We sell small two-wheeled robot kits to schools and hobbyists, and I want our own mini continuous-rotation hobby servo to drive the wheels. A contract manufacturer will build it, 200,000 a year, and I'd like to pay no more than 4 dollars each, bagged with push-on arms and everything needed to mount it. Some customers work linkages instead of wheels, so the arms should reach a link at least 15 mm from the axis.

It has to drop into our present chassis: a 33 x 17 mm cut-out in a 3 mm plate, with bosses under the plate that have pilots for 2 mm tapping screws, 12 mm deep, on a 38.4 x 8 mm pattern. The output axis sits 7.7 mm off the middle of the cut-out, on its long centreline. Our wheels fit the usual 21-tooth, 4.9 mm mini spline, with a 2 mm screw. Our controller has three 0.64 mm square pins at 2.54 mm pitch, supply in the middle, and needs at least 150 mm of lead. Keep it under 37 mm tall including the output, and under 20 g with its lead. Motor buzz shouldn't go straight into the chassis.

It runs on 4.8 to 6 V. At 6 V I need 0.216 N m at stall, 0.072 N m for long runs, 71 rpm unloaded, and no more than 3.6 W drawn. Each wheel carries half of a 1 kg robot, up to 10 mm beyond the end of the output. Speed and direction come from the normal hobby pulse, 1.5 ms meaning stop; if it creeps at stop, the user must be able to correct that without opening it. It lives indoors, damp summers included, with no water-proofing. Children will tug the lead, and that mustn't break it.

**Design reasoning**

**What the output has to stand**

The wheel is the easy load. Half of a 1 kg robot is 5 N. The linkage is the hard one: at stall, a link on a hole 5.2 mm from the axis pulls with 0.216 / 0.0052 = 42 N, well above the supports. I size the output for that.

Power is tight too. With 3.6 W at the plug, a motor that stalls at 5 V and 0.66 A takes 3.3 W, which leaves about 0.3 W for the bridge, the lead and the logic. A stock N20 brushed motor, 12 mm across, 10 mm over its flats and 15 mm long, can be had with that winding: 10,800 rpm free and 2.4 mN m at stall. A brushless motor would last longer, but it needs three half-bridges and commutation, and 4 dollars won't carry that. The ratio follows from 10,800 / 71, about 152.

**Fitting four meshes into a 33 mm hole**

I get 151:1 from 8:41, 12:41, 10:30 and 8:23. At about 60% efficiency that gives 2.4 x 151 x 0.6 = 217 mN m, and 10,800 / 151 = 71.5 rpm. Laying the motor down would need a worm, bevel or crown gear. A worm at perhaps 40% would leave only 145 mN m at the same ratio, and a bevel or crown gear has to be set for depth as well as centre distance, so the motor stands upright and every mesh is a plain spur.

The axes can't stand in a row: 7.35 + 3 x 8.0 = 31.4 mm from first to last. With the output 7.7 mm off the middle, the motor would stand 23.7 mm out on the other side, beyond the mounting screws. So I fold the train onto two axes 8.0 mm apart. The first and third gears share a 1.2 mm pin, and the second turns on a post directly under the output. Modules grow from 0.3 to 0.5 and faces from 0.9 to 4.0 mm as the torque rises.

The board goes beside the motor. Under it, a 1 mm board with parts on both faces would add some 3 to 4 mm to the 33.2 mm height and use up the slack under the 37 mm limit, while the room beside the motor stood empty.

**Gears that stall in damp air**

Brass gears would settle the strength question, but the output gear holds about 410 mm³: 0.5 g in nylon, 3.5 g in brass. That alone takes an 18 g servo past 20 g, and cut gears cost more than moulded ones. I alternate acetal and nylon, so that like never runs on like, and grease them. Only the motor pinion is brass, because it must grip a 1 mm shaft through a thin wall.

At stall the last mesh carries 0.216 / 0.00594 = 36 N. I estimate 40 to 45 MPa at the output gear's tooth roots, and moist nylon yields at about 45. That margin is too thin to spend, so the controller measures the supply and holds the motor to a mean of 5 V. At a full 6 V the stall torque would rise by a fifth and the teeth would yield. The nylon wheels are sized dry, with backlash left for swelling.

**Holding the output over a 3.75 mm base**

Plain bores would be cheaper than ball bearings. But the 42 N link sits 6.1 mm above the upper support, which then takes 42 x 9.85 / 3.75 = 110 N plus about 8 N from the teeth. On a 5 x 2 mm journal that is 12 MPa, turning in ABS, and it would wear oval. I use two catalogue bearings: a 5 x 8 x 2 in the top cover, which slips over the spline, and a 2 x 7 x 2.5 sunk into the underside of the output gear, where it costs no height.

The lower bearing sees up to 100 N and passes it to the fixed post. The post's 1.99 mm stem bends 5.25 mm above its collar: 100 x 5.25 / 0.77 = 680 MPa, so it is case-hardened steel. Its foot, 4.5 mm across and 7 mm long, presses on the plastic with about 31 MPa, where ABS yields near 40, and four webs brace the boss around it. Notch fatigue at the collar and creep at the foot still have to be worked out. A push on the wheel lands on the post's tip after 0.15 mm and spares the balls.

**The case and its seams**

Two half-shells split down the middle would need fewer pieces, but the bearing seat and both pin holes would then straddle a seam. I stack three ABS mouldings instead. The middle case has a deck that locates motor, pin and post in one piece; the top cover closes the gear room and carries the ears; the bottom cover traps motor and board. The outer walls draft by 0.5 degrees. Tongues and lugs align the seams, and four 1.6 x 22 screws run through to the top cover, with their heads in open corner notches. The top slopes down at the motor end, past the tall gears, and the slope takes the label.

At 200,000 a year the plastic gears, horns and case are injection moulded, and grommets and lead bush are compression moulded in rubber. The pin is cut from wire in a header, hardened and ground; the post is headed, knurled, hardened and ground. The eyelets are drawn from brass strip. Motor, bearings, screws and plug are bought.

**Board, lead and chassis**

The board times the pulse, compares it with a trimmer and drives an H-bridge. A 2.4 mm port in the bottom lets a screwdriver reach the trimmer, which deals with creep. The flat three-core lead leaves through a rubber bush, glued to it and squeezed 0.4 mm by the case, so a tug should stop there and not at the solder. Two thin motor wires have loops of slack, so the board can be soldered clear of the case.

Rubber grommets sit in open seats in the ears. A brass eyelet in each takes the screw's clamping force, so the rubber stays soft. The 15 mm screws go 10.5 mm into the chassis's 12 mm pilots. Single, double and cross horns and their screw go in a bag that isn't in the model yet.

**Putting it together**

Pin and post are pressed into the deck, then the motor with its pinion goes in from below and is glued. The gears drop on in order, the output follows with its bearings, and the top cover shuts them in. The servo is turned over, the board and bush are laid in, and the bottom cover is screwed on. Everything inside goes in along one axis, which suits a contract line. For service, the seal sticker across the lower seam is slit and the same four screws open it.

**Check against the request**

- Stall torque 0.216 N m: 0.217 calculated, so there is no margin if efficiency falls below 60%. To be tested.
- 71 rpm unloaded: not met yet. 71.5 calculated before gear drag, which will take more than the 0.7% in hand. The motor must be faster for the same stall torque, which adds to its 3.3 W at stall.
- 4.8 V supply: about 0.21 N m and 69 rpm calculated, before losses in the bridge and the lead. To be tested.
- 3.6 W: 3.3 W in the motor at stall; the total is to be tested.
- 0.072 N m for long runs: a third of stall; motor heat and brush life to be tested.
- Wheel load: met. 5 N at 10 mm beyond the output puts 5 x 14.9 / 3.75 = 20 N on the lower bearing and 25 N on the upper. The teeth add up to 32 and 8 N; both are rated about 120 static.
- Height: met, 33.2 mm of 37. Mass: met, 18 g of 20.
- Cut-out: met, 31.8 x 16.3 mm with bush and sticker in 33 x 17, entered lead first. Screw pattern (38.4 x 8 mm), output axis (7.7 mm off the middle), spline (21 teeth, 4.9 mm) and plug (2.54 mm, supply in the middle): met.
- Lead: met, about 180 mm against 150. Tug on the lead: to be tested.
- Link reach: met by the double horn only, at 16.8 mm for 15; the single horn reaches 12.7 and the cross 12.1.
- Pulse control and correction of creep from outside: the port is drawn, but the circuit is only listed; layout and firmware have to be worked out, and steadiness at stop tested.
- Buzz and damp running: to be tested.
- 200,000 a year: the processes suit it, but capacity isn't shown until mould cavities and line times are known.
- 4 dollars: not costed, and must be before release. The brushed stock motor, moulded gears and catalogue bearings serve it.

Besides the post, three thin places stay open. The output teeth have almost nothing in hand at stall in damp air, and need a stronger nylon or a wider face. The upper bearing sees about 118 N on the innermost horn hole, against a static rating of about 120; the holes within 7 mm of the axis must go, which leaves 84. And the gears overlap only a little, so the deck and cover must hold the axis distances to a few hundredths; that tolerance sum is still to do.

design.py (build123d, millimetres) builds the pieces and their assembly, and ends with product, the parts list, where each made piece names the folder of its shop programs. Its other words: bodies: what moves as one, the first standing still; joins: how the copies of a body hold; joints: a tree, each at 0 in the pose drawn; couples: gears, screws, belts and cables; cables: drawn only; order: each copy with the way it comes from, and how far; show: about six seconds of the product at work; beside: lies by the product; yearly: how many are made in a year; spec: the ratings, loads, sizes and flows of such a product; drives: what moves each axis.

FILE: design.py
"""Mini continuous-rotation servo with its kit of horns and mounting hardware."""
from collections import namedtuple
from math import acos, asin, cos, pi, radians, sin, tan

from build123d import *


# Case. In the servo's own frame x runs from the output end to the motor end, and z from the bottom to the output.
CASE_L, CASE_W, CASE_H = 31.3, 16.3, 28.5
BOTTOM_H, MIDDLE_H = 8.1, 10.0
DECK_Z = BOTTOM_H + MIDDLE_H
TOP_H = CASE_H - DECK_Z
CORNER_R, EDGE_R, SEAM = 1.0, 0.4, 0.1
DRAFT = 0.5
NARROWING = MIDDLE_H * tan(radians(DRAFT))
WALL, GEAR_WALL, FLOOR_T, DECK_T, ROOF_T, RIB_T, INNER_R, COVE_R = 1.2, 1.1, 1.1, 1.2, 1.0, 1.0, 0.4, 0.3
INNER_X, INNER_Y = CASE_L / 2 - NARROWING - WALL, CASE_W / 2 - NARROWING - WALL
TONGUE_H, TONGUE_L, TONGUE_X, TONGUE_PLAY = 1.0, 7.4, 7.4, 0.05
LUG_T, LUG_X, LUG_OUT = 1.3, 3.5, 1.2
SCREW_X, SCREW_Y, COLUMN_R = 13.7, 6.2, 1.85
SCREWS = [(sx * SCREW_X, sy * SCREW_Y) for sx in (-1, 1) for sy in (-1, 1)]
Screw = namedtuple("Screw", "d pitch length point head_d head_h")
CASE_SCREW = Screw(1.6, 0.6, 22, 0.6, 2.8, 0.9)
SCREW_HOLE_D, PILOT_D, PILOT_DEEP = 1.8, 1.3, 5.9
NOTCH_H = 1.4
LEAD_IN, CLEAR = 0.2, 0.1

# Top cover
EAR_SPAN, EAR_T, EAR_BLEND = 42.6, 2.2, 0.4
SEAT_X, SEAT_Y, SEAT_D, SEAT_MOUTH = 19.2, 4.0, 4.2, 2.4
SLOPE_X, SLOPE_ANGLE = 9.0, 35
BOSS_D, BOSS_H, BOSS_EDGE_R, BOSS_HOLE_D = 9.8, 1.8, 0.8, 5.5
SPINE_END_X, SPINE_W, SPINE_H, SPINE_DRAFT = 8.5, 1.4, 0.4, 20
DOME_D, DOME_H, DOME_EDGE_R, BOSS_DRAFT = 4.2, 0.8, 0.6, 5
MARK_XS, MARK_Y, MARK_D, MARK_DEEP = (-14.0, -4.5, 7.0), 6.4, 1.6, 0.1
LABEL_L, LABEL_W, LABEL_FROM, LABEL_R, LABEL_T, LABEL_PLAY = 6.2, 14.2, 0.8, 0.5, 0.1, 0.1
STICKER_L, STICKER_W, STICKER_Z = 6.6, 11.2, 8.5
SLOPE = Plane((SLOPE_X, 0, TOP_H), (cos(radians(SLOPE_ANGLE)), 0, -sin(radians(SLOPE_ANGLE))), (sin(radians(SLOPE_ANGLE)), 0, cos(radians(SLOPE_ANGLE))))

# Gear train: four greased spur meshes, 151 to 1, nylon against acetal
# The two nylon wheels are sized dry, with room to swell in damp air.
Teeth = namedtuple("Teeth", "count module shift addendum dedendum", defaults=[1.0, 1.25])
MOTOR_PINION, FIRST_WHEEL = Teeth(8, 0.3, 0.5), Teeth(41, 0.3, -0.5, 1.1)
FIRST_PINION, SECOND_WHEEL = Teeth(12, 0.3, 0.3), Teeth(41, 0.3, -0.2)
SECOND_PINION, THIRD_WHEEL = Teeth(10, 0.4, 0.25, 1.0, 1.15), Teeth(30, 0.4, -0.25, 0.9, 1.2)
THIRD_PINION, OUTPUT_WHEEL = Teeth(8, 0.5, 0.3, 1.0, 1.15), Teeth(23, 0.5, 0.15, 0.95, 1.2)
MESHES = [(THIRD_PINION, OUTPUT_WHEEL), (SECOND_PINION, THIRD_WHEEL), (FIRST_PINION, SECOND_WHEEL), (MOTOR_PINION, FIRST_WHEEL)]
PRESSURE_ANGLE, THINNING, TIP_LAND = 20, 0.02, 0.25
OUTPUT_X, PIN_X = -7.7, 0.3
MOTOR_X = PIN_X + MOTOR_PINION.module * (MOTOR_PINION.count + FIRST_WHEEL.count) / 2

# Heights in the gear room, from the deck; floated toward each other, two wheels stay 0.15 apart
FIRST_FACE, SECOND_FACE, THIRD_FACE, OUTPUT_FACE = 0.9, 1.1, 2.0, 4.0
WHEEL_GAP, END_PLAY, PAD_D, THRUST_H, WELL_DEEP = 0.4, 0.05, 3.0, 0.2, 0.2
OUTPUT_PLAY, SECOND_PLAY, SECOND_THRUST_H = 0.15, 0.1, 0.1  # the second gear keeps its end play when the output is pushed onto the post
FIRST_Z = 0.0
SECOND_Z = FIRST_Z + FIRST_FACE + WHEEL_GAP
THIRD_Z = SECOND_Z + SECOND_FACE + WHEEL_GAP
OUTPUT_Z = THIRD_Z + THIRD_FACE + WHEEL_GAP
BEARING_Z = OUTPUT_Z + OUTPUT_FACE
ROOF_Z = TOP_H - ROOF_T
WEB_T, RIM_T = 1.2, 1.1
GATE_D, GATE_WELL_D, GATE_WELL_DEEP, GATE_STUB, GATE_X, OUTPUT_GATE_X = 0.8, 1.4, 0.3, 0.2, 2.3, -4.6  # each gear's gate is sunk, off its thrust face

# Pin, post and bearings
Bearing = namedtuple("Bearing", "bore outside width inner_ring outer_ring")
UPPER_BEARING = Bearing(5.0, 8.0, 2.0, 5.8, 7.2)  # MR85
LOWER_BEARING = Bearing(2.0, 7.0, 2.5, 3.2, 5.8)  # MR72
BORE_PLAY, RUNNING, SLIDING = 0.06, 0.05, 0.01
PINION_PRESS, FOOT_PRESS, LIGHT_PRESS = 0.05, 0.04, 0.02
PIN_D, PIN_L, PIN_DEEP, PIN_CHAMFER, PIN_END_PLAY = 1.2, 14.0, 3.6, 0.1, 0.25
POST_D, FOOT_D, FOOT_L, COLLAR_D, POST_CHAMFER = LOWER_BEARING.bore - SLIDING, 4.5, 7.0, 3.0, 0.15
POST_DEEP, COLLAR_H, BRACE_H = WELL_DEEP + FOOT_L, SECOND_Z - SECOND_PLAY, 5.5
RELIEF = 0.3
POST_TIP = OUTPUT_Z + LOWER_BEARING.width + RELIEF - OUTPUT_PLAY  # a push on the horn lands here, not on the balls

# Output
SPLINE_D, SPLINE_TOP = 4.9, 33.2
SPLINE_TEETH, SPLINE_DEEP, SPLINE_L = 21, 0.25, 3.4  # 21-tooth mini servo spline
SPLINE_PLAY, SOCKET_DRAFT = 0.04, 0.75  # a horn starts freely, and its flanks are 0.05 tight on the diameter at the socket's floor
HORN_PILOT_D, HORN_PILOT_DEEP = 1.6, 5.7

# Motor of the N20 size and its pinion
MOTOR_D, MOTOR_FLATS, MOTOR_L, MOTOR_CAP_L, MOTOR_EDGE_R, MOTOR_PLAY = 12.0, 10.0, 15.0, 2.0, 0.5, 0.1
NOSE_D, NOSE_H, NOSE_PLAY, TAIL_H, SHAFT_D, SHAFT_L = 4.0, 0.8, 0.02, 0.6, 1.0, 3.0
TAG_Y, TAG_W, TAG_T, TAG_H = 4.2, 1.4, 0.3, 0.7
MOTOR_Z = DECK_Z - DECK_T
PINION_Z, PINION_L = -0.2, 2.0
REST_Y, REST_L, REST_GAP = 2.6, 8.0, 0.2

# Board
BOARD_X0, BOARD_X1, BOARD_W, BOARD_T, BOARD_PLAY = -13.2, 1.1, 13.4, 1.0, 0.2
BOARD_Z, BOARD_BEVEL, BOARD_FLOAT = 8.6, 1.0, 0.15
LEDGE_XS = (OUTPUT_X, -2.4)
WIRE_X, LEAD_PITCH, PAD_HOLE_D = -0.3, 1.8, 0.8
LEAD_PADS = [(WIRE_X, k * LEAD_PITCH) for k in (-1, 0, 1)]
MOTOR_PADS = [(WIRE_X, y) for y in (-TAG_Y, TAG_Y)]
TRIMMER_AT, PORT_D = (-8.5, -3.4), 2.4
FLOOR_RIB_H = 1.5

# Lead
CORE_D, MOTOR_WIRE_D = 1.2, 0.7
LEAD_BEND_R, LEAD_DIP_L, LOOP_R = 3 * CORE_D, 6.0, 2.2
BUSH_W, BUSH_H, BUSH_LIP, BUSH_FLANGE_T, BUSH_NOSE_L, BUSH_R, BUSH_TAPER = 5.4, 3.0, 0.6, 0.8, 0.5, 0.5, 15  # the case passes a 32 x 17 cut-out with its bush
BUSH_SQUEEZE = 0.4  # the case squeezes the bush's neck onto the lead
BUSH_X, LEAD_Z = BUSH_FLANGE_T + CLEAR / 2 - INNER_X, BOTTOM_H - BUSH_H / 2
PLUG_L, PLUG_W, PLUG_T, PLUG_PITCH = 14.0, 7.7, 2.5, 2.54  # three-way servo socket for 0.64 square pins
GRIP_L, GRIP_STEP, PLUG_BEVEL, PLUG_MOUTH, PLUG_FUNNEL = 4.8, 0.2, 0.4, 0.9, 0.4
DIMPLE_D, DIMPLE_DEEP, DIMPLE_Z = 0.7, 0.1, 10.4
CELL, CELL_FRONT, WINDOW_L, WINDOW_FROM = 1.7, 0.9, 3.0, 4.0
CONTACT, CONTACT_T, CONTACT_L, CONTACT_BOX_L, CRIMP_L = 1.6, 0.2, 12.5, 5.0, 4.0

# Horns
HORN_T, HORN_H, HORN_HUB_D, HORN_SOCKET = 1.4, 4.5, 7.2, 2.6
HORN_HOLE_D, HORN_RECESS_D, HORN_RECESS = 2.2, 4.4, 0.8
LINK_HOLE_D, LINK_PITCH, LINK_END, HORN_DRAFT, ARM_BLEND = 1.0, 2.3, 1.9, 1, 2.5
Arm = namedtuple("Arm", "length root tip holes")
DOUBLE_ARM, SINGLE_ARM = Arm(18.7, 7.8, 5.2, 5), Arm(14.6, HORN_HUB_D, 3.4, 4)
CROSS_LONG, CROSS_SHORT = Arm(14.0, 5.6, 2.8, 4), Arm(11.9, 5.6, 2.8, 3)

# Mounting hardware
GROMMET_D, GROMMET_H, GROMMET_BORE, GROMMET_GROOVE, GROMMET_R = 6.7, 4.4, 2.5, 2.0, 0.3
EYELET_D, EYELET_H, EYELET_FLANGE_D, EYELET_T, EYELET_R = 2.6, 4.5, 4.8, 0.25, 0.5
MOUNTING_SCREW, WASHER_D, WASHER_T = Screw(2.0, 0.8, 15, 2.6, 3.8, 2.1), 6.9, 0.5
HORN_SCREW = Screw(2.0, 0.8, 6, 1.4, 3.4, 1.2)

UP = (Align.CENTER, Align.CENTER, Align.MIN)
DOWN = (Align.CENTER, Align.CENTER, Align.MAX)


def level(z):
    return Plane.XY.offset(z)


def downward(z):
    return Plane((0, 0, z), (1, 0, 0), (0, 0, -1))


def polar(r, angle):
    return r * cos(angle), r * sin(angle)


def outline(inset=0.0):
    """The case in plan."""
    with BuildSketch() as plan:
        RectangleRounded(CASE_L - 2 * inset, CASE_W - 2 * inset, CORNER_R - inset)
    return plan.sketch


def corners(radius):
    """Four blocks that fill the case's corners, each rounded about its screw."""
    with BuildSketch() as blocks:
        with Locations(*[(x + COLUMN_R * x / SCREW_X, y + COLUMN_R * y / SCREW_Y) for x, y in SCREWS]):
            RectangleRounded(2 * (COLUMN_R + radius), 2 * (COLUMN_R + radius), radius)
    return blocks.sketch


def room(wall, inset=0.0):
    """The room between the walls and the screw columns."""
    with BuildSketch() as plan:
        Rectangle(CASE_L - 2 * (inset + wall), CASE_W - 2 * (inset + wall))
        add(corners(COLUMN_R), mode=Mode.SUBTRACT)
        fillet(plan.vertices().group_by(Axis.X)[0] + plan.vertices().group_by(Axis.X)[-1] + plan.vertices().filter_by(lambda v: abs(v.Y) > CASE_W / 2 - inset - wall - 0.01), INNER_R)
    return plan.sketch


def tongues():
    """Lips on the deck that stand inside the top cover's walls; those at the sides leave room for the first gear."""
    x, y = (size / 2 - GEAR_WALL - TONGUE_PLAY - RIB_T / 2 for size in (CASE_L, CASE_W))
    with BuildSketch() as plan:
        with GridLocations(2 * TONGUE_X, 2 * y, 2, 2):
            Rectangle(TONGUE_L, RIB_T)
        with GridLocations(2 * x, 0, 2, 1):
            Rectangle(RIB_T, TONGUE_L)
    return plan.sketch


def side_ribs(xs, out=LUG_OUT):
    """Ribs that stand out from both side walls."""
    with BuildSketch() as plan:
        with Locations(*[(x, side * (INNER_Y + (WALL / 2 - out) / 2)) for x in xs for side in (-1, 1)]):
            Rectangle(LUG_T, out + WALL / 2)
    return plan.sketch


def cradle(width):
    """A cross wall and two ribs that hold the motor by its flats."""
    flat = MOTOR_FLATS / 2 + MOTOR_PLAY
    with BuildSketch() as plan:
        with Locations((MOTOR_X - flat, 0)):
            Rectangle(LUG_T, width, align=(Align.MAX, Align.CENTER))
        with Locations((MOTOR_X + flat, -REST_Y), (MOTOR_X + flat, REST_Y)):
            Rectangle(INNER_X + WALL / 2 - MOTOR_X - flat, LUG_T, align=(Align.MIN, Align.CENTER))
    return plan.sketch


def deck_well():
    """The first wheel runs just above this hollow of the deck, which takes in the post's foot."""
    with BuildSketch() as plan:
        with Locations((PIN_X, 0)):
            Circle(outside_radius(FIRST_WHEEL) + RELIEF)
        with Locations((OUTPUT_X, 0)):
            Circle(FOOT_D / 2 + 2 * RELIEF)
    return plan.sketch


def funnel(d, size=LEAD_IN):
    """The lead-in of a hole of diameter d that runs up from z = 0."""
    with BuildPart() as cone:
        Cone(d / 2 + size, d / 2, size, align=UP)
    return cone.part


def make_top_cover():
    with BuildPart() as cover:
        extrude(outline(), TOP_H, taper=DRAFT)
        split(bisect_by=SLOPE, keep=Keep.BOTTOM)
        fillet(cover.edges().filter_by(lambda e: e.bounding_box().min.Z > EAR_T), EDGE_R)
        with BuildSketch():  # ears, each with two open seats for grommets
            RectangleRounded(EAR_SPAN, CASE_W, CORNER_R)
        extrude(amount=EAR_T, taper=DRAFT)
        chamfer(cover.edges().group_by(Axis.Z)[0], SEAM)
        wall_x = CASE_L / 2 - EAR_T * tan(radians(DRAFT))
        with BuildSketch(Plane.XZ):  # blends at the ears' roots
            with Locations((-wall_x, EAR_T), (wall_x, EAR_T)):
                Rectangle(2 * EAR_BLEND, 2 * EAR_BLEND)
            with Locations(*[(side * (wall_x + EAR_BLEND), EAR_T + EAR_BLEND) for side in (-1, 1)]):
                Circle(EAR_BLEND, mode=Mode.SUBTRACT)
        extrude(amount=CASE_W / 2 - CORNER_R, both=True)
        with BuildSketch():
            with GridLocations(2 * SEAT_X, 2 * SEAT_Y, 2, 2):
                Circle(SEAT_D / 2)
            with GridLocations(2 * SEAT_X + SEAT_D, 2 * SEAT_Y, 2, 2):
                Rectangle(SEAT_D, SEAT_MOUTH)
        extrude(amount=EAR_T, mode=Mode.SUBTRACT)
        with BuildSketch(level(TOP_H)):  # low spine along the top
            with Locations(((OUTPUT_X + SPINE_END_X) / 2, 0)):
                SlotOverall(SPINE_END_X - OUTPUT_X, SPINE_W)
        extrude(amount=SPINE_H, taper=SPINE_DRAFT)
        for x, d, high, edge in ((OUTPUT_X, BOSS_D, BOSS_H, BOSS_EDGE_R), (PIN_X, DOME_D, DOME_H, DOME_EDGE_R)):
            with BuildPart() as bump:  # boss over the bearing, dome over the pin
                with BuildSketch(level(TOP_H)):
                    with Locations((x, 0)):
                        Circle(d / 2)
                extrude(amount=high, taper=BOSS_DRAFT)
                fillet(bump.edges().group_by(Axis.Z)[-1], edge)
        with BuildSketch(level(TOP_H)):  # shallow round marks along the edges
            with Locations(*[(x, side * MARK_Y) for x in MARK_XS for side in (-1, 1)]):
                Circle(MARK_D / 2)
        extrude(amount=-MARK_DEEP, mode=Mode.SUBTRACT)
        with BuildSketch(SLOPE.offset(-LABEL_T)):  # recess for the label
            with Locations((LABEL_FROM + LABEL_L / 2, 0)):
                RectangleRounded(LABEL_L + 2 * LABEL_PLAY, LABEL_W + 2 * LABEL_PLAY, LABEL_R + LABEL_PLAY)
        extrude(amount=2 * LABEL_T, dir=(0, 0, 1), mode=Mode.SUBTRACT)
        with BuildPart(mode=Mode.SUBTRACT) as gear_room:
            extrude(room(GEAR_WALL), ROOF_Z)
            draft(gear_room.faces().filter_by(Plane.XY, reverse=True), Plane.XY, DRAFT)
            fillet(gear_room.edges().group_by(Axis.Z)[-1], COVE_R)
            split(bisect_by=SLOPE.offset(-WALL - LABEL_T), keep=Keep.BOTTOM)
        with Locations((OUTPUT_X, 0, BEARING_Z)):  # seat of the MR85 bearing; the shoulder bears on its outer ring only
            Cylinder((UPPER_BEARING.outside - LIGHT_PRESS) / 2, UPPER_BEARING.width, align=UP, mode=Mode.SUBTRACT)
            Cylinder(UPPER_BEARING.outer_ring / 2, UPPER_BEARING.width + CLEAR, align=UP, mode=Mode.SUBTRACT)
            Cylinder(BOSS_HOLE_D / 2, TOP_H, align=UP, mode=Mode.SUBTRACT)
        with Locations((OUTPUT_X, 0, ROOF_Z)):
            add(funnel(UPPER_BEARING.outside - LIGHT_PRESS, RELIEF), mode=Mode.SUBTRACT)
        with Locations((PIN_X, 0, BEARING_Z)):  # thrust pad, and a socket that grips the pin
            Cylinder(PAD_D / 2, ROOF_Z - BEARING_Z, align=UP)
            Cylinder((PIN_D - LIGHT_PRESS) / 2, PIN_L - PIN_DEEP - BEARING_Z + PIN_END_PLAY, align=UP, mode=Mode.SUBTRACT)
            add(funnel(PIN_D - LIGHT_PRESS), mode=Mode.SUBTRACT)
        with Locations(*SCREWS):
            Cylinder(PILOT_D / 2, PILOT_DEEP, align=UP, mode=Mode.SUBTRACT)
            add(funnel(PILOT_D), mode=Mode.SUBTRACT)
        with Locations(*[(x, y, PILOT_DEEP) for x, y in SCREWS if x < 0]):  # the tall columns are cored up to the roof
            Cone(PILOT_D / 2, PILOT_D / 2 - NARROWING, TOP_H - WALL - MARK_DEEP - PILOT_DEEP, align=UP, mode=Mode.SUBTRACT)
    return cover.part


def make_middle_case():
    under_deck = MIDDLE_H - DECK_T
    ledge_z = BOARD_Z + BOARD_T - BOTTOM_H
    with BuildPart() as case:
        extrude(downward(MIDDLE_H) * outline(), MIDDLE_H, taper=DRAFT)
        chamfer(case.edges().group_by(Axis.Z)[0] + case.edges().group_by(Axis.Z)[-1], SEAM)
        with BuildPart(mode=Mode.SUBTRACT) as hollow:
            extrude(room(WALL, NARROWING), under_deck)
            draft(hollow.faces().filter_by(Plane.XY, reverse=True), Plane.XY, DRAFT)
            fillet(hollow.edges().group_by(Axis.Z)[-1], COVE_R)
        extrude(level(under_deck) * cradle(CASE_W - WALL), TONGUE_H - under_deck, taper=DRAFT)
        extrude(level(under_deck) * side_ribs(LEDGE_XS), ledge_z - under_deck, taper=DRAFT)  # ledges for the board
        for x, d, deep in ((OUTPUT_X, FOOT_D, POST_DEEP), (PIN_X, PIN_D, PIN_DEEP)):
            with BuildSketch(level(under_deck)):  # bosses under post and pin
                with Locations((x, 0)):
                    Circle(d / 2 + WALL)
            extrude(amount=DECK_T - deep - FLOOR_T, taper=DRAFT)
        with BuildSketch(level(under_deck)):  # four webs brace the post's boss against the walls and the pin's boss
            with Locations((OUTPUT_X, 0)):
                Rectangle(LUG_T, CASE_W - WALL)
            with Locations((MOTOR_X - (MOTOR_FLATS + LUG_T) / 2, 0)):
                Rectangle(MOTOR_X + (CASE_L - WALL - MOTOR_FLATS - LUG_T) / 2, GEAR_WALL, align=(Align.MAX, Align.CENTER))
        extrude(amount=-BRACE_H, taper=DRAFT)
        extrude(level(MIDDLE_H) * tongues(), TONGUE_H, taper=2 * DRAFT)
        extrude(level(MIDDLE_H) * deck_well(), -WELL_DEEP, mode=Mode.SUBTRACT)
        with Locations(Location((PIN_X, 0, MIDDLE_H + FIRST_Z - END_PLAY), (180, 0, 0))):  # thrust pad, and the pin's hole
            Cylinder(PAD_D / 2, WELL_DEEP, align=UP)
            Cylinder((PIN_D - LIGHT_PRESS) / 2, PIN_DEEP + FIRST_Z - END_PLAY, align=UP, mode=Mode.SUBTRACT)
            add(funnel(PIN_D - LIGHT_PRESS), mode=Mode.SUBTRACT)
        with Locations(Location((OUTPUT_X, 0, MIDDLE_H - WELL_DEEP), (180, 0, 0))):
            Cylinder((FOOT_D - FOOT_PRESS) / 2, FOOT_L, align=UP, mode=Mode.SUBTRACT)
            add(funnel(FOOT_D - FOOT_PRESS), mode=Mode.SUBTRACT)
        with Locations((MOTOR_X, 0, under_deck)):  # centres the motor's nose
            Cylinder((NOSE_D + NOSE_PLAY) / 2, DECK_T, align=UP, mode=Mode.SUBTRACT)
            add(funnel(NOSE_D + NOSE_PLAY), mode=Mode.SUBTRACT)
        with Locations(*SCREWS):
            Cone(SCREW_HOLE_D / 2 + NARROWING, SCREW_HOLE_D / 2, MIDDLE_H, align=UP, mode=Mode.SUBTRACT)
    return case.part


def make_bottom_cover():
    with BuildPart() as cover:
        extrude(downward(BOTTOM_H) * outline(NARROWING), BOTTOM_H, taper=DRAFT)
        chamfer(cover.edges().group_by(Axis.Z)[0], RELIEF)
        chamfer(cover.edges().group_by(Axis.Z)[-1], SEAM)
        extrude(corners(CASE_SCREW.head_d / 2 + CLEAR), NOTCH_H, mode=Mode.SUBTRACT)  # the screw heads lie in open corners
        with BuildPart(mode=Mode.SUBTRACT) as tray:
            extrude(downward(BOTTOM_H) * room(WALL, NARROWING), BOTTOM_H - FLOOR_T)
            draft(tray.faces().filter_by(Plane.XY, reverse=True), downward(BOTTOM_H), DRAFT)
            fillet(tray.edges().group_by(Axis.Z)[0], COVE_R)
            extrude(corners(CASE_SCREW.head_d / 2 + CLEAR + RIB_T), NOTCH_H + WALL, mode=Mode.SUBTRACT)
        extrude(level(FLOOR_T) * side_ribs(LEDGE_XS), BOARD_Z - BOARD_FLOAT - FLOOR_T, taper=DRAFT)  # these ribs keep the board on its ledges
        with BuildSketch(level(FLOOR_T)):  # lugs that enter the middle case
            with Locations((INNER_X + WALL / 2, 0)):
                Rectangle(LUG_OUT + WALL / 2, LUG_T, align=(Align.MAX, Align.CENTER))
            add(side_ribs([LUG_X]))
        extrude(amount=BOTTOM_H + TONGUE_H - FLOOR_T, taper=DRAFT)
        with BuildSketch(level(BOTTOM_H)):
            Rectangle(CASE_L, CASE_W)
            Rectangle(2 * (INNER_X - TONGUE_PLAY), 2 * (INNER_Y - TONGUE_PLAY), mode=Mode.SUBTRACT)
        extrude(amount=TONGUE_H, taper=-DRAFT, mode=Mode.SUBTRACT)
        extrude(level(FLOOR_T) * cradle(2 * REST_Y + LUG_T), BOTTOM_H - FLOOR_T, taper=DRAFT)  # the motor's wires pass beside it
        with BuildSketch(level(FLOOR_T)):  # floor rib, between the loops of the motor's wires
            with Locations((-INNER_X, 0)):
                Rectangle(INNER_X + MOTOR_X - (MOTOR_FLATS + LUG_T) / 2, WALL, align=(Align.MIN, Align.CENTER))
        extrude(amount=FLOOR_RIB_H)
        with BuildSketch(level(FLOOR_T)):  # rests behind the motor
            with Locations((MOTOR_X, -REST_Y), (MOTOR_X, REST_Y)):
                Rectangle(REST_L, RIB_T)
        extrude(amount=MOTOR_Z - MOTOR_L - REST_GAP - FLOOR_T)
        with Locations((-CASE_L / 2, 0, BOTTOM_H - BUSH_H)):  # notch for the lead's bush
            Box(3 * WALL, BUSH_W, BUSH_H, align=UP, mode=Mode.SUBTRACT)
        with Locations(TRIMMER_AT):  # port for setting the stop point
            Cylinder(PORT_D / 2, FLOOR_T, align=UP, mode=Mode.SUBTRACT)
            add(funnel(PORT_D), mode=Mode.SUBTRACT)
        with Locations(*SCREWS):
            Cone(SCREW_HOLE_D / 2, SCREW_HOLE_D / 2 + NARROWING, BOTTOM_H, align=UP, mode=Mode.SUBTRACT)
    return cover.part


def half_tooth(gear, r):
    """Half the angle that a tooth spans at the radius r."""
    alpha = radians(PRESSURE_ANGLE)
    roll = acos(min(base_radius(gear) / r, 1))
    return (pi / 2 + 2 * gear.shift * tan(alpha) - THINNING / gear.module) / gear.count + tan(alpha) - alpha - tan(roll) + roll


def base_radius(gear):
    return gear.module * gear.count / 2 * cos(radians(PRESSURE_ANGLE))


def root_radius(gear):
    return gear.module * (gear.count / 2 + gear.shift - gear.dedendum)


def outside_radius(gear):
    """Shortened where the tooth would run to a point."""
    r = gear.module * (gear.count / 2 + gear.shift + gear.addendum)
    while 2 * r * half_tooth(gear, r) < TIP_LAND * gear.module:
        r -= 0.005
    return r


def foot_radius(gear):
    """Where a flank runs smoothly into the full round of the root."""
    r = root_radius(gear)
    while True:
        gap, roll = pi / gear.count - half_tooth(gear, r), acos(min(base_radius(gear) / r, 1))
        if r * cos(gap) - r * sin(gap) * tan(pi / 4 - (gap + roll) / 2) >= root_radius(gear):
            return r
        r += 0.002


def toothed(gear, tooth_at):
    """An involute spur outline, radial under the base circle and never undercut; one tooth points to the angle tooth_at."""
    tip, root, foot, pitch = outside_radius(gear), root_radius(gear), foot_radius(gear), 2 * pi / gear.count
    flank = [(r, half_tooth(gear, r)) for r in (foot + (tip - foot) * f for f in (0, 0.1, 0.2, 0.35, 0.55, 0.75, 1))]
    at_foot, at_tip, edges = flank[0][1], flank[-1][1], []
    for a in (radians(tooth_at) + k * pitch for k in range(gear.count)):
        edges += [Edge.make_spline([Vector(polar(r, a + side * half)) for r, half in flank]) for side in (-1, 1)]
        edges.append(Edge.make_three_point_arc(polar(tip, a - at_tip), polar(tip, a), polar(tip, a + at_tip)))
        edges.append(Edge.make_three_point_arc(polar(foot, a + at_foot), polar(root, a + pitch / 2), polar(foot, a + pitch - at_foot)))
    with BuildSketch() as plan:
        make_face(edges)
    return plan.sketch


def gap_at(gear, angle):
    return angle + 180 / gear.count


def gate_well(x):
    """A dimple in a gear's underside; the stub of the torn gate stays inside it."""
    with BuildPart() as well:
        with Locations((x, 0, GATE_WELL_DEEP)):
            Cylinder(GATE_WELL_D / 2, GATE_WELL_DEEP, align=DOWN)
            Cylinder(GATE_D / 2, GATE_STUB, align=DOWN, mode=Mode.SUBTRACT)
    return well.part


def compound_gear(wheel, face, wheel_toward, pinion, height, pinion_toward, shaft, thrust):
    """A wheel with the next stage's pinion on top; each meets its mate at the angle given. A thrust ring keeps the tooth ends off the gear above."""
    with BuildPart() as gear:
        extrude(toothed(wheel, gap_at(wheel, wheel_toward)), face)
        if face > WEB_T:  # the web is thinner than the rim, on both sides
            for z in (0, (face + WEB_T) / 2):
                with BuildSketch(level(z)):
                    Circle(root_radius(wheel) - RIM_T)
                    Circle(GATE_X + GATE_WELL_D / 2 + RELIEF, mode=Mode.SUBTRACT)
                extrude(amount=(face - WEB_T) / 2, mode=Mode.SUBTRACT)
        extrude(level(face) * toothed(pinion, pinion_toward), height - thrust - face)
        Cylinder(root_radius(pinion) - CLEAR, height, align=UP)
        Cylinder((shaft + BORE_PLAY) / 2, height, align=UP, mode=Mode.SUBTRACT)
        add(funnel(shaft + BORE_PLAY), mode=Mode.SUBTRACT)
        add(gate_well(GATE_X), mode=Mode.SUBTRACT)
    return gear.part


def make_first_gear():
    return compound_gear(FIRST_WHEEL, FIRST_FACE, 0, FIRST_PINION, THIRD_Z - END_PLAY - FIRST_Z, 180, PIN_D, THRUST_H)


def make_second_gear():
    return compound_gear(SECOND_WHEEL, SECOND_FACE, 0, SECOND_PINION, OUTPUT_Z - OUTPUT_PLAY - SECOND_Z, 0, POST_D, SECOND_THRUST_H)


def make_third_gear():
    return compound_gear(THIRD_WHEEL, THIRD_FACE, 180, THIRD_PINION, BEARING_Z - END_PLAY - THIRD_Z, 180, PIN_D, 0)


def spline(play=0.0):
    """The serration that the horns fit."""
    tip, root, pitch = (SPLINE_D + play) / 2, (SPLINE_D + play) / 2 - SPLINE_DEEP, 2 * pi / SPLINE_TEETH
    with BuildSketch() as plan:
        Polygon(*[polar(r, (k + f) * pitch) for k in range(SPLINE_TEETH) for r, f in ((root, -0.4), (tip, -0.1), (tip, 0.1), (root, 0.4))], align=None)
    return plan.sketch


def make_output_gear():
    top = SPLINE_TOP - DECK_Z - OUTPUT_Z
    with BuildPart() as gear:
        extrude(toothed(OUTPUT_WHEEL, gap_at(OUTPUT_WHEEL, 0)), OUTPUT_FACE)
        with BuildSketch(level(OUTPUT_FACE)):  # relieved, so that only the MR85 bearing's inner ring stands on the wheel
            Circle(UPPER_BEARING.outside / 2 + LEAD_IN)
            Circle(UPPER_BEARING.inner_ring / 2, mode=Mode.SUBTRACT)
        extrude(amount=-LEAD_IN, mode=Mode.SUBTRACT)
        with BuildPart() as journal:
            Cylinder((UPPER_BEARING.bore + LIGHT_PRESS) / 2, top - SPLINE_L, align=UP)
            chamfer(journal.edges().group_by(Axis.Z)[-1], RELIEF, CLEAR / 2)
        with BuildPart():
            extrude(level(top) * spline(), -SPLINE_L)
            with BuildSketch(Plane.XZ):
                Polygon((SPLINE_D / 2 - RELIEF, top), (SPLINE_D / 2 + RELIEF, top - 2 * RELIEF), (SPLINE_D / 2 + RELIEF, top), align=None)
            revolve(axis=Axis.Z, mode=Mode.SUBTRACT)
        Cylinder((LOWER_BEARING.outside - LIGHT_PRESS) / 2, LOWER_BEARING.width, align=UP, mode=Mode.SUBTRACT)  # seat of the MR72 bearing
        Cylinder(LOWER_BEARING.outer_ring / 2, LOWER_BEARING.width + RELIEF, align=UP, mode=Mode.SUBTRACT)
        add(funnel(LOWER_BEARING.outside - LIGHT_PRESS), mode=Mode.SUBTRACT)
        add(gate_well(OUTPUT_GATE_X), mode=Mode.SUBTRACT)
        with Locations(Location((0, 0, top), (180, 0, 0))):
            Cylinder(HORN_PILOT_D / 2, HORN_PILOT_DEEP, align=UP, mode=Mode.SUBTRACT)
            add(funnel(HORN_PILOT_D), mode=Mode.SUBTRACT)
    return gear.part


def make_motor_pinion():
    with BuildPart() as pinion:
        extrude(toothed(MOTOR_PINION, 180), PINION_L)
        Cylinder((SHAFT_D - PINION_PRESS) / 2, PINION_L, align=UP, mode=Mode.SUBTRACT)
    return pinion.part


def make_gear_pin():
    with BuildPart() as pin:
        Cylinder(PIN_D / 2, PIN_L, align=UP)
        chamfer(pin.edges().filter_by(GeomType.CIRCLE), PIN_CHAMFER)
    return pin.part


def post_profile(stock=0.0, collar_stock=0.0, tip_stock=0.0):
    """Radius and height along the post: knurled foot, collar, and one stem for the second gear and the MR72 bearing, which slides on it."""
    foot, r, c = FOOT_D / 2, POST_D / 2 + stock, POST_CHAMFER
    collar, tip = COLLAR_H + collar_stock, POST_TIP + tip_stock
    return [(0, -POST_DEEP), (foot - c, -POST_DEEP), (foot, c - POST_DEEP), (foot, -WELL_DEEP), (COLLAR_D / 2, -WELL_DEEP), (COLLAR_D / 2, collar),
            (r + c, collar), (r, collar + c), (r, tip - c - stock), (r - c - stock, tip), (0, tip)]


def make_output_post():
    with BuildPart() as post:
        with BuildSketch(Plane.XZ):
            Polygon(*post_profile(), align=None)
        revolve(axis=Axis.Z)
    return post.part


def inner_ring(bearing):
    with BuildPart() as ring:
        Cylinder(bearing.inner_ring / 2, bearing.width, align=UP)
        Cylinder(bearing.bore / 2, bearing.width, align=UP, mode=Mode.SUBTRACT)
    return ring.part


def outer_ring(bearing):
    with BuildPart() as ring:
        Cylinder(bearing.outside / 2, bearing.width, align=UP)
        Cylinder(bearing.outer_ring / 2, bearing.width, align=UP, mode=Mode.SUBTRACT)
        with Locations((0, 0, LEAD_IN)):
            Cylinder(bearing.outer_ring / 2, bearing.width - 2 * LEAD_IN, align=UP)
        Cylinder((bearing.inner_ring + RUNNING) / 2, bearing.width, align=UP, mode=Mode.SUBTRACT)
    return ring.part


def make_upper_bearing_inner_ring():
    return inner_ring(UPPER_BEARING)


def make_upper_bearing_outer_ring():
    return outer_ring(UPPER_BEARING)


def make_lower_bearing_inner_ring():
    return inner_ring(LOWER_BEARING)


def make_lower_bearing_outer_ring():
    return outer_ring(LOWER_BEARING)


def make_motor():
    with BuildPart() as motor:
        with BuildSketch():
            Circle(MOTOR_D / 2)
            Rectangle(MOTOR_FLATS, MOTOR_D, mode=Mode.INTERSECT)
        extrude(amount=-MOTOR_L)
        fillet(motor.edges().group_by(Axis.Z)[-1], MOTOR_EDGE_R)
        with BuildSketch(level(MOTOR_CAP_L - MOTOR_L)):  # joint of can and brush cap
            Circle(MOTOR_D)
            with BuildSketch(mode=Mode.SUBTRACT):
                Circle(MOTOR_D / 2 - LEAD_IN)
                Rectangle(MOTOR_FLATS - 2 * LEAD_IN, MOTOR_D, mode=Mode.INTERSECT)
        extrude(amount=LEAD_IN, mode=Mode.SUBTRACT)
        Cylinder(NOSE_D / 2, NOSE_H, align=UP)
        with Locations((0, 0, -MOTOR_L)):
            Cylinder(NOSE_D / 2, TAIL_H, align=DOWN)
            with Locations((0, -TAG_Y), (0, TAG_Y)):
                Box(TAG_W, TAG_T, TAG_H, align=DOWN)
        with Locations((0, 0, -MOTOR_L)):
            Cylinder((SHAFT_D + RUNNING) / 2, MOTOR_L + NOSE_H, align=UP, mode=Mode.SUBTRACT)
    return motor.part


def make_motor_shaft():
    with BuildPart() as shaft:
        with Locations((0, 0, END_PLAY - MOTOR_L)):
            Cylinder(SHAFT_D / 2, MOTOR_L + SHAFT_L - END_PLAY, align=UP)
        chamfer(shaft.edges().filter_by(GeomType.CIRCLE), CLEAR)
    return shaft.part


def board_outline(inset=0.0):
    """Corner points of the board in the servo's plan; two corners are cut away for the screw columns."""
    x, y = COLUMN_R + BOARD_PLAY + inset - SCREW_X, SCREW_Y - COLUMN_R - BOARD_PLAY - inset
    side, bevel = BOARD_W / 2 - inset, BOARD_BEVEL + inset / 2
    half = [(BOARD_X1 - inset, side), (x, side), (x, y + bevel), (x - bevel, y), (BOARD_X0 + inset, y)]
    return half + [(x, -y) for x, y in reversed(half)]


def make_control_board():
    with BuildPart() as board:
        with BuildSketch():
            Polygon(*board_outline(), align=None)
            with Locations(*LEAD_PADS, *MOTOR_PADS):
                Circle(PAD_HOLE_D / 2, mode=Mode.SUBTRACT)
        extrude(amount=BOARD_T)
    return board.part


def make_lead_bush():
    """Its axis is z, from the inner flange outward; the groove takes the case's wall."""
    with BuildPart() as bush:
        with BuildSketch():
            RectangleRounded(BUSH_H + 2 * BUSH_LIP, BUSH_W + 2 * BUSH_LIP, BUSH_R)
        extrude(amount=BUSH_FLANGE_T)
        with BuildSketch():
            Rectangle(BUSH_H + BUSH_SQUEEZE, BUSH_W)
        extrude(amount=BUSH_FLANGE_T + WALL + CLEAR)
        with BuildSketch(level(BUSH_FLANGE_T + WALL + CLEAR)):
            RectangleRounded(BUSH_H + 2 * BUSH_LIP, BUSH_W + 2 * BUSH_LIP, 2 * BUSH_R)
        extrude(amount=BUSH_NOSE_L, taper=BUSH_TAPER)
        with BuildSketch():
            SlotOverall(3 * CORE_D, CORE_D, rotation=90)
        extrude(amount=BUSH_FLANGE_T + WALL + CLEAR + BUSH_NOSE_L, mode=Mode.SUBTRACT)
    return bush.part


def make_plug_housing():
    """Its mouth is at z = 0, and the lead enters from above."""
    with BuildPart() as plug:
        with BuildSketch() as nose:
            Rectangle(PLUG_W, PLUG_T)
            chamfer(nose.vertices().group_by(Axis.Y)[-1], PLUG_BEVEL)  # the bevels key it
        extrude(amount=PLUG_L)
        with BuildSketch(level(PLUG_L)):
            with Locations((0, GRIP_STEP / 2)):
                Rectangle(PLUG_W + 2 * GRIP_STEP, PLUG_T + GRIP_STEP)
        extrude(amount=-GRIP_L)
        with Locations(Location((0, PLUG_T / 2 + GRIP_STEP, DIMPLE_Z), (90, 0, 0))):  # dimple in the grip
            Cylinder(DIMPLE_D / 2, DIMPLE_DEEP, align=UP, mode=Mode.SUBTRACT)
        with GridLocations(PLUG_PITCH, 0, 3, 1):
            Box(PLUG_MOUTH, PLUG_MOUTH, CELL_FRONT, align=UP, mode=Mode.SUBTRACT)
            with Locations((0, 0, CELL_FRONT)):
                Box(CELL, CELL, PLUG_L, align=UP, mode=Mode.SUBTRACT)
        with Locations((0, -PLUG_T / 2, WINDOW_FROM)):  # the contacts' latches are reached through this groove
            Box(PLUG_W, 2 * (PLUG_BEVEL + CLEAR), WINDOW_L, align=UP, mode=Mode.SUBTRACT)
        with BuildSketch():
            with GridLocations(PLUG_PITCH, 0, 3, 1):
                Rectangle(PLUG_MOUTH + 2 * PLUG_FUNNEL, PLUG_MOUTH + 2 * PLUG_FUNNEL)
        extrude(amount=PLUG_FUNNEL, taper=45, mode=Mode.SUBTRACT)
    return plug.part


def make_plug_contact():
    with BuildPart() as contact:
        Box(CONTACT, CONTACT, CONTACT_BOX_L, align=UP)
        Box(CONTACT - 2 * CONTACT_T, CONTACT - 2 * CONTACT_T, CONTACT_BOX_L, align=UP, mode=Mode.SUBTRACT)
        with Locations((0, (CONTACT - CONTACT_T) / 2)):
            Box(CONTACT / 2, CONTACT_T, CONTACT_L, align=UP)
        with Locations((0, 0, CONTACT_L)):  # barrel, crimped round the core
            Cylinder(CONTACT / 2, CRIMP_L, align=DOWN)
            Cylinder(CORE_D / 2, CRIMP_L, align=DOWN, mode=Mode.SUBTRACT)
    return contact.part


def film(length, width):
    with BuildPart() as label:
        with BuildSketch():
            RectangleRounded(length, width, LABEL_R)
        extrude(amount=LABEL_T)
    return label.part


def make_type_label():
    return film(LABEL_L, LABEL_W)


def make_seal_sticker():
    return film(STICKER_L, STICKER_W)


def horn(arms):
    """A splined hub with tapering arms: (angle, arm) for each."""
    with BuildPart() as part:
        with BuildSketch() as plan:
            for angle, arm in arms:
                reach = arm.length - arm.tip / 2
                side = acos((arm.root - arm.tip) / 2 / reach)
                (x0, y0), (x1, y1) = polar(arm.root / 2, side), polar(arm.tip / 2, side)
                with BuildLine(Rot(0, 0, angle)):
                    Line((x0, -y0), (reach + x1, -y1))
                    ThreePointArc((reach + x1, -y1), (arm.length, 0), (reach + x1, y1))
                    Line((reach + x1, y1), (x0, y0))
                    ThreePointArc((x0, y0), (-arm.root / 2, 0), (x0, -y0))
                make_face()
            if len(arms) > 2:
                fillet(plan.vertices().sort_by_distance((0, 0))[:len(arms)], ARM_BLEND)
            for angle, arm in arms:
                with Locations(*[polar(arm.length - LINK_END - k * LINK_PITCH, radians(angle)) for k in range(arm.holes)]):
                    Circle(LINK_HOLE_D / 2, mode=Mode.SUBTRACT)
        extrude(amount=HORN_T)
        with BuildSketch(level(HORN_T)):
            Circle(HORN_HUB_D / 2)
        extrude(amount=HORN_H - HORN_T, taper=HORN_DRAFT)
        fillet(part.edges().group_by(Axis.Z)[-1], LEAD_IN)
        extrude(downward(HORN_H) * spline(SPLINE_PLAY), HORN_SOCKET, taper=SOCKET_DRAFT, mode=Mode.SUBTRACT)
        with Locations(Location((0, 0, HORN_H), (180, 0, 0))):
            add(funnel(SPLINE_D - 2 * SPLINE_DEEP - CLEAR, SPLINE_DEEP + LEAD_IN), mode=Mode.SUBTRACT)
        Cylinder(HORN_HOLE_D / 2, HORN_H, align=UP, mode=Mode.SUBTRACT)
        Cylinder(HORN_RECESS_D / 2, HORN_RECESS, align=UP, mode=Mode.SUBTRACT)
    return part.part


def make_single_horn():
    return horn([(0, SINGLE_ARM)])


def make_double_horn():
    return horn([(0, DOUBLE_ARM), (180, DOUBLE_ARM)])


def make_cross_horn():
    return horn([(0, CROSS_SHORT), (90, CROSS_LONG), (180, CROSS_SHORT), (270, CROSS_LONG)])


def make_grommet():
    with BuildPart() as grommet:
        with BuildSketch(Plane.XZ) as section:
            with Locations((GROMMET_BORE / 2, 0)):
                Rectangle((GROMMET_D - GROMMET_BORE) / 2, GROMMET_H, align=Align.MIN)
            with Locations((SEAT_D / 2, GROMMET_H / 2)):  # groove for the ear
                Rectangle(GROMMET_D, GROMMET_GROOVE, align=(Align.MIN, Align.CENTER), mode=Mode.SUBTRACT)
            fillet(section.vertices().group_by(Axis.X)[-1], GROMMET_R)
        revolve(axis=Axis.Z)
    return grommet.part


def make_eyelet():
    """Its flange is rolled: the barrel's bend runs on past the flat, and the rim curls back."""
    r, roll = EYELET_D / 2, EYELET_R + EYELET_T
    curl = asin((EYELET_FLANGE_D / 2 - r - EYELET_R) / roll)
    with BuildPart() as eyelet:
        with BuildSketch(Plane.XZ):
            with Locations((r + EYELET_R, roll)):
                Circle(roll)
                Circle(EYELET_R, mode=Mode.SUBTRACT)
                Polygon((0, 0), (-EYELET_H, 0), (0, -EYELET_H), polar(EYELET_H, curl - pi / 2), align=None, mode=Mode.INTERSECT)
            with Locations((r - EYELET_T, roll)):
                Rectangle(EYELET_T, EYELET_H - roll, align=Align.MIN)
        revolve(axis=Axis.Z)
    return eyelet.part


def tapping_screw(screw, washer=0.0):
    """Pan head with a cross recess, on a washer if given; the face that bears is at z = 0."""
    r, top, deep = screw.d / 2, screw.head_h, 0.7 * screw.head_h
    with BuildPart() as part:
        with BuildSketch(Plane.XZ) as section:
            Polygon((0, -screw.length), (r / 6, -screw.length), (r, screw.point - screw.length), (r, 0), (screw.head_d / 2, 0), (screw.head_d / 2, top), (0, top), align=None)
            fillet(section.vertices().sort_by_distance((screw.head_d, top))[0], (top - washer) / 2)
        revolve(axis=Axis.Z)
        if washer:
            Cylinder(WASHER_D / 2, washer, align=UP)
        for angle in (0, 90):
            with BuildSketch(Plane.XZ.rotated((0, 0, angle))):
                Polygon((-r, top), (-r / 3, top - deep), (r / 3, top - deep), (r, top), align=None)
            extrude(amount=r / 4, both=True, mode=Mode.SUBTRACT)
    return part.part


def make_case_screw():
    return tapping_screw(CASE_SCREW)


def make_horn_screw():
    return tapping_screw(HORN_SCREW)


def make_mounting_screw():
    return tapping_screw(MOUNTING_SCREW, WASHER_T)


LYING = Location((0, 0, CASE_W / 2), (90, 0, 0))
SCREW_ROW, SCREW_STEP = (-18.2, -49.7), 7.3
EYELET_ROW, EYELET_STEP = (-17.6, -62.1), 5.1
GROMMET_ROW, GROMMET_STEP = (-22.5, -75.1), 7.0
DOUBLE_HORN_AT, CROSS_HORN_AT, SINGLE_HORN_AT = Location((-11.4, -90.5), 0.5), Location((-13.7, -114.3), -3.5), Location((-16.3, -135.2), -96)
HORN_SCREW_AT = (-20.3, -156.0)
PLUG_HEADING, PLUG_ROLL, PLUG_TILT, PLUG_XY = 127, 47, 13, (-33.8, -170.2)
PLUG_EDGE = (PLUG_W / 2 + GRIP_STEP) * sin(radians(PLUG_ROLL)) + PLUG_T / 2 * cos(radians(PLUG_ROLL))
PLUG_AT = Pos(*PLUG_XY, PLUG_EDGE * cos(radians(PLUG_TILT)) + PLUG_L * sin(radians(PLUG_TILT))) * Rot(0, 0, PLUG_HEADING + 90) * Rot(90 + PLUG_TILT, 0, 0) * Rot(0, 0, PLUG_ROLL)
LEAD_WAY = [(-26.8, -8.9, 8), (-33.8, -14, 8), (-44.8, -27.5, 7.8), (-54.3, -42.5, 7.5), (-60, -61.6, 7), (-64.1, -82, 6.5), (-65.2, -97, 6.2), (-61.5, -118.5, 5.5), (-56, -136, 4.8), (-50, -148.5, 3.6)]


def in_case(x, y, z, turn=(0, 0, 0)):
    return LYING * Location((x, y, z), turn)


def spot(x, y, z):
    return list(in_case(x, y, z).position)


def way(x, y, z):
    return [x, -z, y]

if __name__ == "__main__":
    case_screw, mounting_screw, eyelet, grommet, contact = make_case_screw(), make_mounting_screw(), make_eyelet(), make_grommet(), make_plug_contact()
    upper_seat, lower_seat = in_case(OUTPUT_X, 0, DECK_Z + BEARING_Z), in_case(OUTPUT_X, 0, DECK_Z + OUTPUT_Z)
    assembly = Compound(children=[
        in_case(0, 0, BOTTOM_H) * make_middle_case(),  # Middle case-1
        in_case(0, 0, DECK_Z) * make_top_cover(),  # Top cover-1
        in_case(0, 0, 0) * make_bottom_cover(),  # Bottom cover-1
        *[in_case(x, y, NOTCH_H, (180, 0, 0)) * case_screw for x, y in SCREWS],  # Case screw
        in_case(MOTOR_X, 0, MOTOR_Z) * make_motor(),  # Motor-1
        in_case(MOTOR_X, 0, MOTOR_Z) * make_motor_shaft(),  # Motor shaft-1
        in_case(MOTOR_X, 0, DECK_Z + PINION_Z) * make_motor_pinion(),  # Motor pinion-1
        in_case(PIN_X, 0, DECK_Z - PIN_DEEP) * make_gear_pin(),  # Gear pin-1
        in_case(OUTPUT_X, 0, DECK_Z) * make_output_post(),  # Output post-1
        in_case(PIN_X, 0, DECK_Z + FIRST_Z) * make_first_gear(),  # First gear-1
        in_case(OUTPUT_X, 0, DECK_Z + SECOND_Z) * make_second_gear(),  # Second gear-1
        in_case(PIN_X, 0, DECK_Z + THIRD_Z) * make_third_gear(),  # Third gear-1
        lower_seat * make_output_gear(),  # Output gear-1
        lower_seat * make_lower_bearing_inner_ring(),  # Lower bearing inner ring-1
        lower_seat * make_lower_bearing_outer_ring(),  # Lower bearing outer ring-1
        upper_seat * make_upper_bearing_inner_ring(),  # Upper bearing inner ring-1
        upper_seat * make_upper_bearing_outer_ring(),  # Upper bearing outer ring-1
        in_case(0, 0, BOARD_Z + BOARD_T, (180, 0, 0)) * make_control_board(),  # Control board-1
        in_case(BUSH_X, 0, LEAD_Z, (0, -90, 0)) * make_lead_bush(),  # Lead bush-1
        in_case(0, 0, DECK_Z) * SLOPE.location * Pos(LABEL_FROM + LABEL_L / 2, 0, -LABEL_T) * make_type_label(),  # Type label-1
        in_case(INNER_X + WALL, 0, BOTTOM_H, (0, 90 + DRAFT, 0)) * Pos(BOTTOM_H - STICKER_Z, 0) * make_seal_sticker(),  # Seal sticker-1
        PLUG_AT * make_plug_housing(),  # Plug housing-1
        *[PLUG_AT * Pos(k * PLUG_PITCH, 0, CELL_FRONT) * contact for k in (-1, 0, 1)],  # Plug contact
        *[Location((SCREW_ROW[0] + k * SCREW_STEP, SCREW_ROW[1], MOUNTING_SCREW.head_h), (180, 0, 0)) * mounting_screw for k in range(4)],  # Mounting screw
        *[Pos(EYELET_ROW) * Pos(k * EYELET_STEP, 0) * eyelet for k in range(4)],  # Eyelet
        *[Pos(GROMMET_ROW) * Pos(k * GROMMET_STEP, 0) * grommet for k in range(4)],  # Grommet
        DOUBLE_HORN_AT * make_double_horn(),  # Double horn-1
        CROSS_HORN_AT * make_cross_horn(),  # Cross horn-1
        SINGLE_HORN_AT * make_single_horn(),  # Single horn-1
        Location((*HORN_SCREW_AT, HORN_SCREW.head_h), (180, 0, 0)) * make_horn_screw(),  # Horn screw-1
    ])


def core(k, finish):
    """One core of the flat lead, from its pad through the bush to its contact: k is -1, 0 or 1."""
    (x, y), across, low = LEAD_PADS[k + 1], k * CORE_D, BOARD_Z - LEAD_BEND_R
    run = [(x - LEAD_BEND_R, low), (BUSH_X + LEAD_DIP_L, low), (BUSH_X, LEAD_Z), (-CASE_L / 2 - BUSH_NOSE_L, LEAD_Z)]
    through = [["case", spot(x, y, BOARD_Z), way(0, 0, -1)], *[["case", spot(u, across, z), way(-1, 0, 0)] for u, z in run]]
    entry, into = PLUG_AT * Pos(k * PLUG_PITCH, 0, PLUG_L), list(-Plane(PLUG_AT).z_dir)
    points = [Vector(through[-1][1]), *[Vector(x, y, z + across) for x, y, z in LEAD_WAY], entry.position]
    through += [["case", list(b), list((c - a).normalized())] for a, b, c in zip(points, points[1:], points[2:])]
    through += [["case", list(entry.position), into], ["case", list((entry * Pos(0, 0, -CRIMP_L)).position), into]]
    return {"d": CORE_D, "finish": finish, "through": through}


def motor_wire(pad, finish):
    """Its loop is the slack that lets the board be soldered clear of the open case."""
    x, y = pad
    low = MOTOR_Z - MOTOR_L - TAG_H + MOTOR_WIRE_D / 2 - END_PLAY
    bend = BOARD_Z - low - 2 * LOOP_R
    run = [(x, BOARD_Z, 0, -1), (x - bend, BOARD_Z - bend, -1, 0), (x - bend - LOOP_R, low + LOOP_R, 0, -1), (x - bend, low, 1, 0), (MOTOR_X - TAG_W / 2, low, 1, 0)]
    return {"d": MOTOR_WIRE_D, "finish": finish, "through": [["case", spot(u, y, z), way(du, 0, dz)] for u, z, du, dz in run]}


def made(folder, material, finish):
    return {"folder": folder, "material": material, "finish": finish}


def bought(name, material, finish, grams):
    return {"bought": name, "material": material, "finish": finish, "grams": grams}


def bought_screw(head, screw, finish, grams):
    thread = {"male": True, "d": screw.d, "pitch": -screw.pitch, "from": [0, 0, 0], "to": [0, 0, -screw.length]}
    return bought(f"{head} tapping screw {screw.d:g} x {screw.length}, cross recess", "steel", finish, grams) | {"threads": [thread]}


def copies(name, count):
    return [f"{name}-{k + 1}" for k in range(count)]


def put(names, side, travel):
    return {"put": names, "from": side, "travel": travel}


MOTOR = "brushed DC motor N20, 12 x 10 x 15, 3 to 6 V, at 5 V 10800 rpm and stall 2.4 mN m at 0.66 A, knurled 1 mm shaft"
PLUG = "servo plug, 3-way 2.54 mm socket with crimp contacts, 3 A"
UPPER, LOWER = "ball bearing MR85, 5 x 8 x 2", "ball bearing MR72, 2 x 7 x 2.5"
ABOVE, BELOW, OVERHEAD = way(0, 0, 1), way(0, 0, -1), [0, 0, 1]
TRAIN = [("output", OUTPUT_X, "Output gear-1"), ("third gear", PIN_X, "Third gear-1"), ("second gear", OUTPUT_X, "Second gear-1"), ("first gear", PIN_X, "First gear-1"), ("rotor", MOTOR_X, "Motor pinion-1")]
KIT = [*copies("Mounting screw", 4), *copies("Eyelet", 4), *copies("Grommet", 4), "Double horn-1", "Cross horn-1", "Single horn-1", "Horn screw-1"]

product = {
    "name": "Mini continuous-rotation servo",
    "yearly": 200000,
    "pieces": {
        "Middle case": made("middle_case", "ABS", "black plastic"),
        "Top cover": made("top_cover", "ABS", "black plastic"),
        "Bottom cover": made("bottom_cover", "ABS", "black plastic"),
        "Motor pinion": made("motor_pinion", "brass C360", "brass"),
        "Gear pin": made("gear_pin", "bearing steel 100Cr6", "steel"),
        "Output post": made("output_post", "case-hardening steel 16MnCr5", "steel"),
        "First gear": made("first_gear", "acetal (POM)", "white plastic"),
        "Second gear": made("second_gear", "PA6", "white plastic"),
        "Third gear": made("third_gear", "acetal (POM)", "white plastic"),
        "Output gear": made("output_gear", "PA6", "white plastic"),
        "Control board": made("control_board", "FR4", "green"),
        "Lead bush": made("lead_bush", "rubber NBR", "black rubber"),
        "Type label": made("type_label", "PET", "#c4c4c0 plastic"),
        "Seal sticker": made("seal_sticker", "PET", "white plastic"),
        "Double horn": made("double_horn", "PA6", "white plastic"),
        "Cross horn": made("cross_horn", "PA6", "white plastic"),
        "Single horn": made("single_horn", "PA6", "white plastic"),
        "Grommet": made("grommet", "rubber NBR", "black rubber"),
        "Eyelet": made("eyelet", "brass C260", "nickel"),
        "Motor": bought(MOTOR, "steel", "zinc steel", 5.2),
        "Motor shaft": bought(MOTOR, "steel", "steel", 0.1),
        "Upper bearing inner ring": bought(UPPER, "steel", "steel", 0.1),
        "Upper bearing outer ring": bought(UPPER, "steel", "steel", 0.2),
        "Lower bearing inner ring": bought(LOWER, "steel", "steel", 0.1),
        "Lower bearing outer ring": bought(LOWER, "steel", "steel", 0.35),
        "Plug housing": bought(PLUG, "PA6", "black plastic", 0.2),
        "Plug contact": bought(PLUG, "phosphor bronze", "brass", 0.08),
        "Case screw": bought_screw("pan-head", CASE_SCREW, "nickel", 0.33),
        "Horn screw": bought_screw("pan-head", HORN_SCREW, "blackened steel", 0.17),
        "Mounting screw": bought_screw("washer-head", MOUNTING_SCREW, "nickel", 0.55),
    },
    "bodies": {
        "case": ["Middle case-1"],
        "output": ["Output gear-1", "Upper bearing inner ring-1", "Lower bearing outer ring-1"],
        "third gear": ["Third gear-1"],
        "second gear": ["Second gear-1"],
        "first gear": ["First gear-1"],
        "rotor": ["Motor shaft-1", "Motor pinion-1"],
    },
    "joins": [
        ["Motor pinion-1", "Motor shaft-1", "press"],  # on the shaft's knurl
        ["Output post-1", "Middle case-1", "press"],  # on the foot's knurl, down to the floor of its hole
        ["Motor-1", "Middle case-1", "glue"],  # one spot; the cradle takes the torque
        # The next five are push fits that only centre: blind holes and shoulders keep pin and bearings in
        ["Gear pin-1", "Middle case-1", "press"],
        ["Gear pin-1", "Top cover-1", "press"],
        ["Upper bearing inner ring-1", "Output gear-1", "press"],
        ["Lower bearing outer ring-1", "Output gear-1", "press"],
        ["Upper bearing outer ring-1", "Top cover-1", "press"],
        ["Type label-1", "Top cover-1", "glue"],
        ["Seal sticker-1", "Middle case-1", "glue"],  # it sticks to the bottom cover too, across the seam
    ],
    "joints": [{"name": name, "type": "hinge", "on": "case", "moves": name, "at": spot(x, 0, DECK_Z + z), "axis": ABOVE}
               for (name, x, _), z in zip(TRAIN, (BEARING_Z, OUTPUT_Z, THIRD_Z, SECOND_Z, 0))],
    "couples": [{"follows": fast[0], "drive": slow[0], "ratio": -wheel.count / pinion.count, "between": [fast[2], slow[2]]}
                for slow, fast, (pinion, wheel) in zip(TRAIN, TRAIN[1:], MESHES)],
    # The controller holds the motor to 5 V: 2.4 mN m x 151 x 60% at stall, a third of that for long runs; 71 rpm without load.
    "drives": [{"joint": "output", "by": ["Motor-1", "Motor shaft-1"], "rated": 0.072, "peak": 0.216, "speed": 426, "brake": False}],
    # Supply 4.8 to 6 V, 0.66 A at stall: red and black core, from the plug to J1 on the board.
    # Logic 3.3 V, 5 mA: regulator U2, for the controller U1 and the stop-point trimmer RV1.
    # Pulse input: white core, through J1 and R1 to U1. Supply sense: divider R7, R8 to U1.
    # Motor: H-bridge Q1 to Q4 (4 A), interlocked by Q5 and Q6, through J2 and the two motor wires.
    "cables": [core(-1, "black plastic"), core(0, "red plastic"), core(1, "white plastic"), motor_wire(MOTOR_PADS[0], "red plastic"), motor_wire(MOTOR_PADS[1], "blue plastic")],
    "order": [
        {"put": ["Middle case-1"]},
        put(["Gear pin-1", "Output post-1"], ABOVE, 8),
        {"group": "motor", "steps": [{"put": ["Motor-1", "Motor shaft-1"]}, put(["Motor pinion-1"], ABOVE, 5)]},
        put(["@motor"], BELOW, 16),  # with its two wires soldered to its tags
        put(["First gear-1"], ABOVE, 13),
        put(["Second gear-1"], ABOVE, 12),
        put(["Third gear-1"], ABOVE, 11),
        {"group": "output", "steps": [{"put": ["Output gear-1"]}, put(["Lower bearing inner ring-1", "Lower bearing outer ring-1"], BELOW, 4),
                                      put(["Upper bearing inner ring-1", "Upper bearing outer ring-1"], ABOVE, 8)]},
        put(["@output"], ABOVE, 8),
        put(["Top cover-1"], ABOVE, 17),  # it shuts the gears in and grips the pin; the servo is now turned over into a nest
        # On the bench the bush is threaded onto the bare end of the crimped lead and fixed with a drop of cyanoacrylate, and the lead is soldered
        # into the programmed board. The motor's wires are soldered in above the open case; then board and bush are laid in together.
        put(["Plug housing-1", *copies("Plug contact", 3)], OVERHEAD, 10),
        put(["Control board-1", "Lead bush-1"], BELOW, 8),
        put(["Bottom cover-1"], BELOW, 12),
        put(copies("Case screw", 4), BELOW, 25),
        put(["Type label-1"], way(*SLOPE.z_dir), 5),
        put(["Seal sticker-1"], way(1, 0, 0), 8),
        *[put([copy], OVERHEAD, 20) for copy in KIT],  # the kit stays loose
    ],
    "show": [{"move": {"output": 720}, "seconds": 2.5, "steady": True}, {"move": {"output": 720}, "seconds": 0.5}, {"move": {"output": 0}, "seconds": 3, "steady": True}],
    "beside": KIT,
    "spec": {"grams": 18, "volts": 6, "watts": 3.6, "loads": [{"joint": "output", "newton_metres": 0.216}]},
}
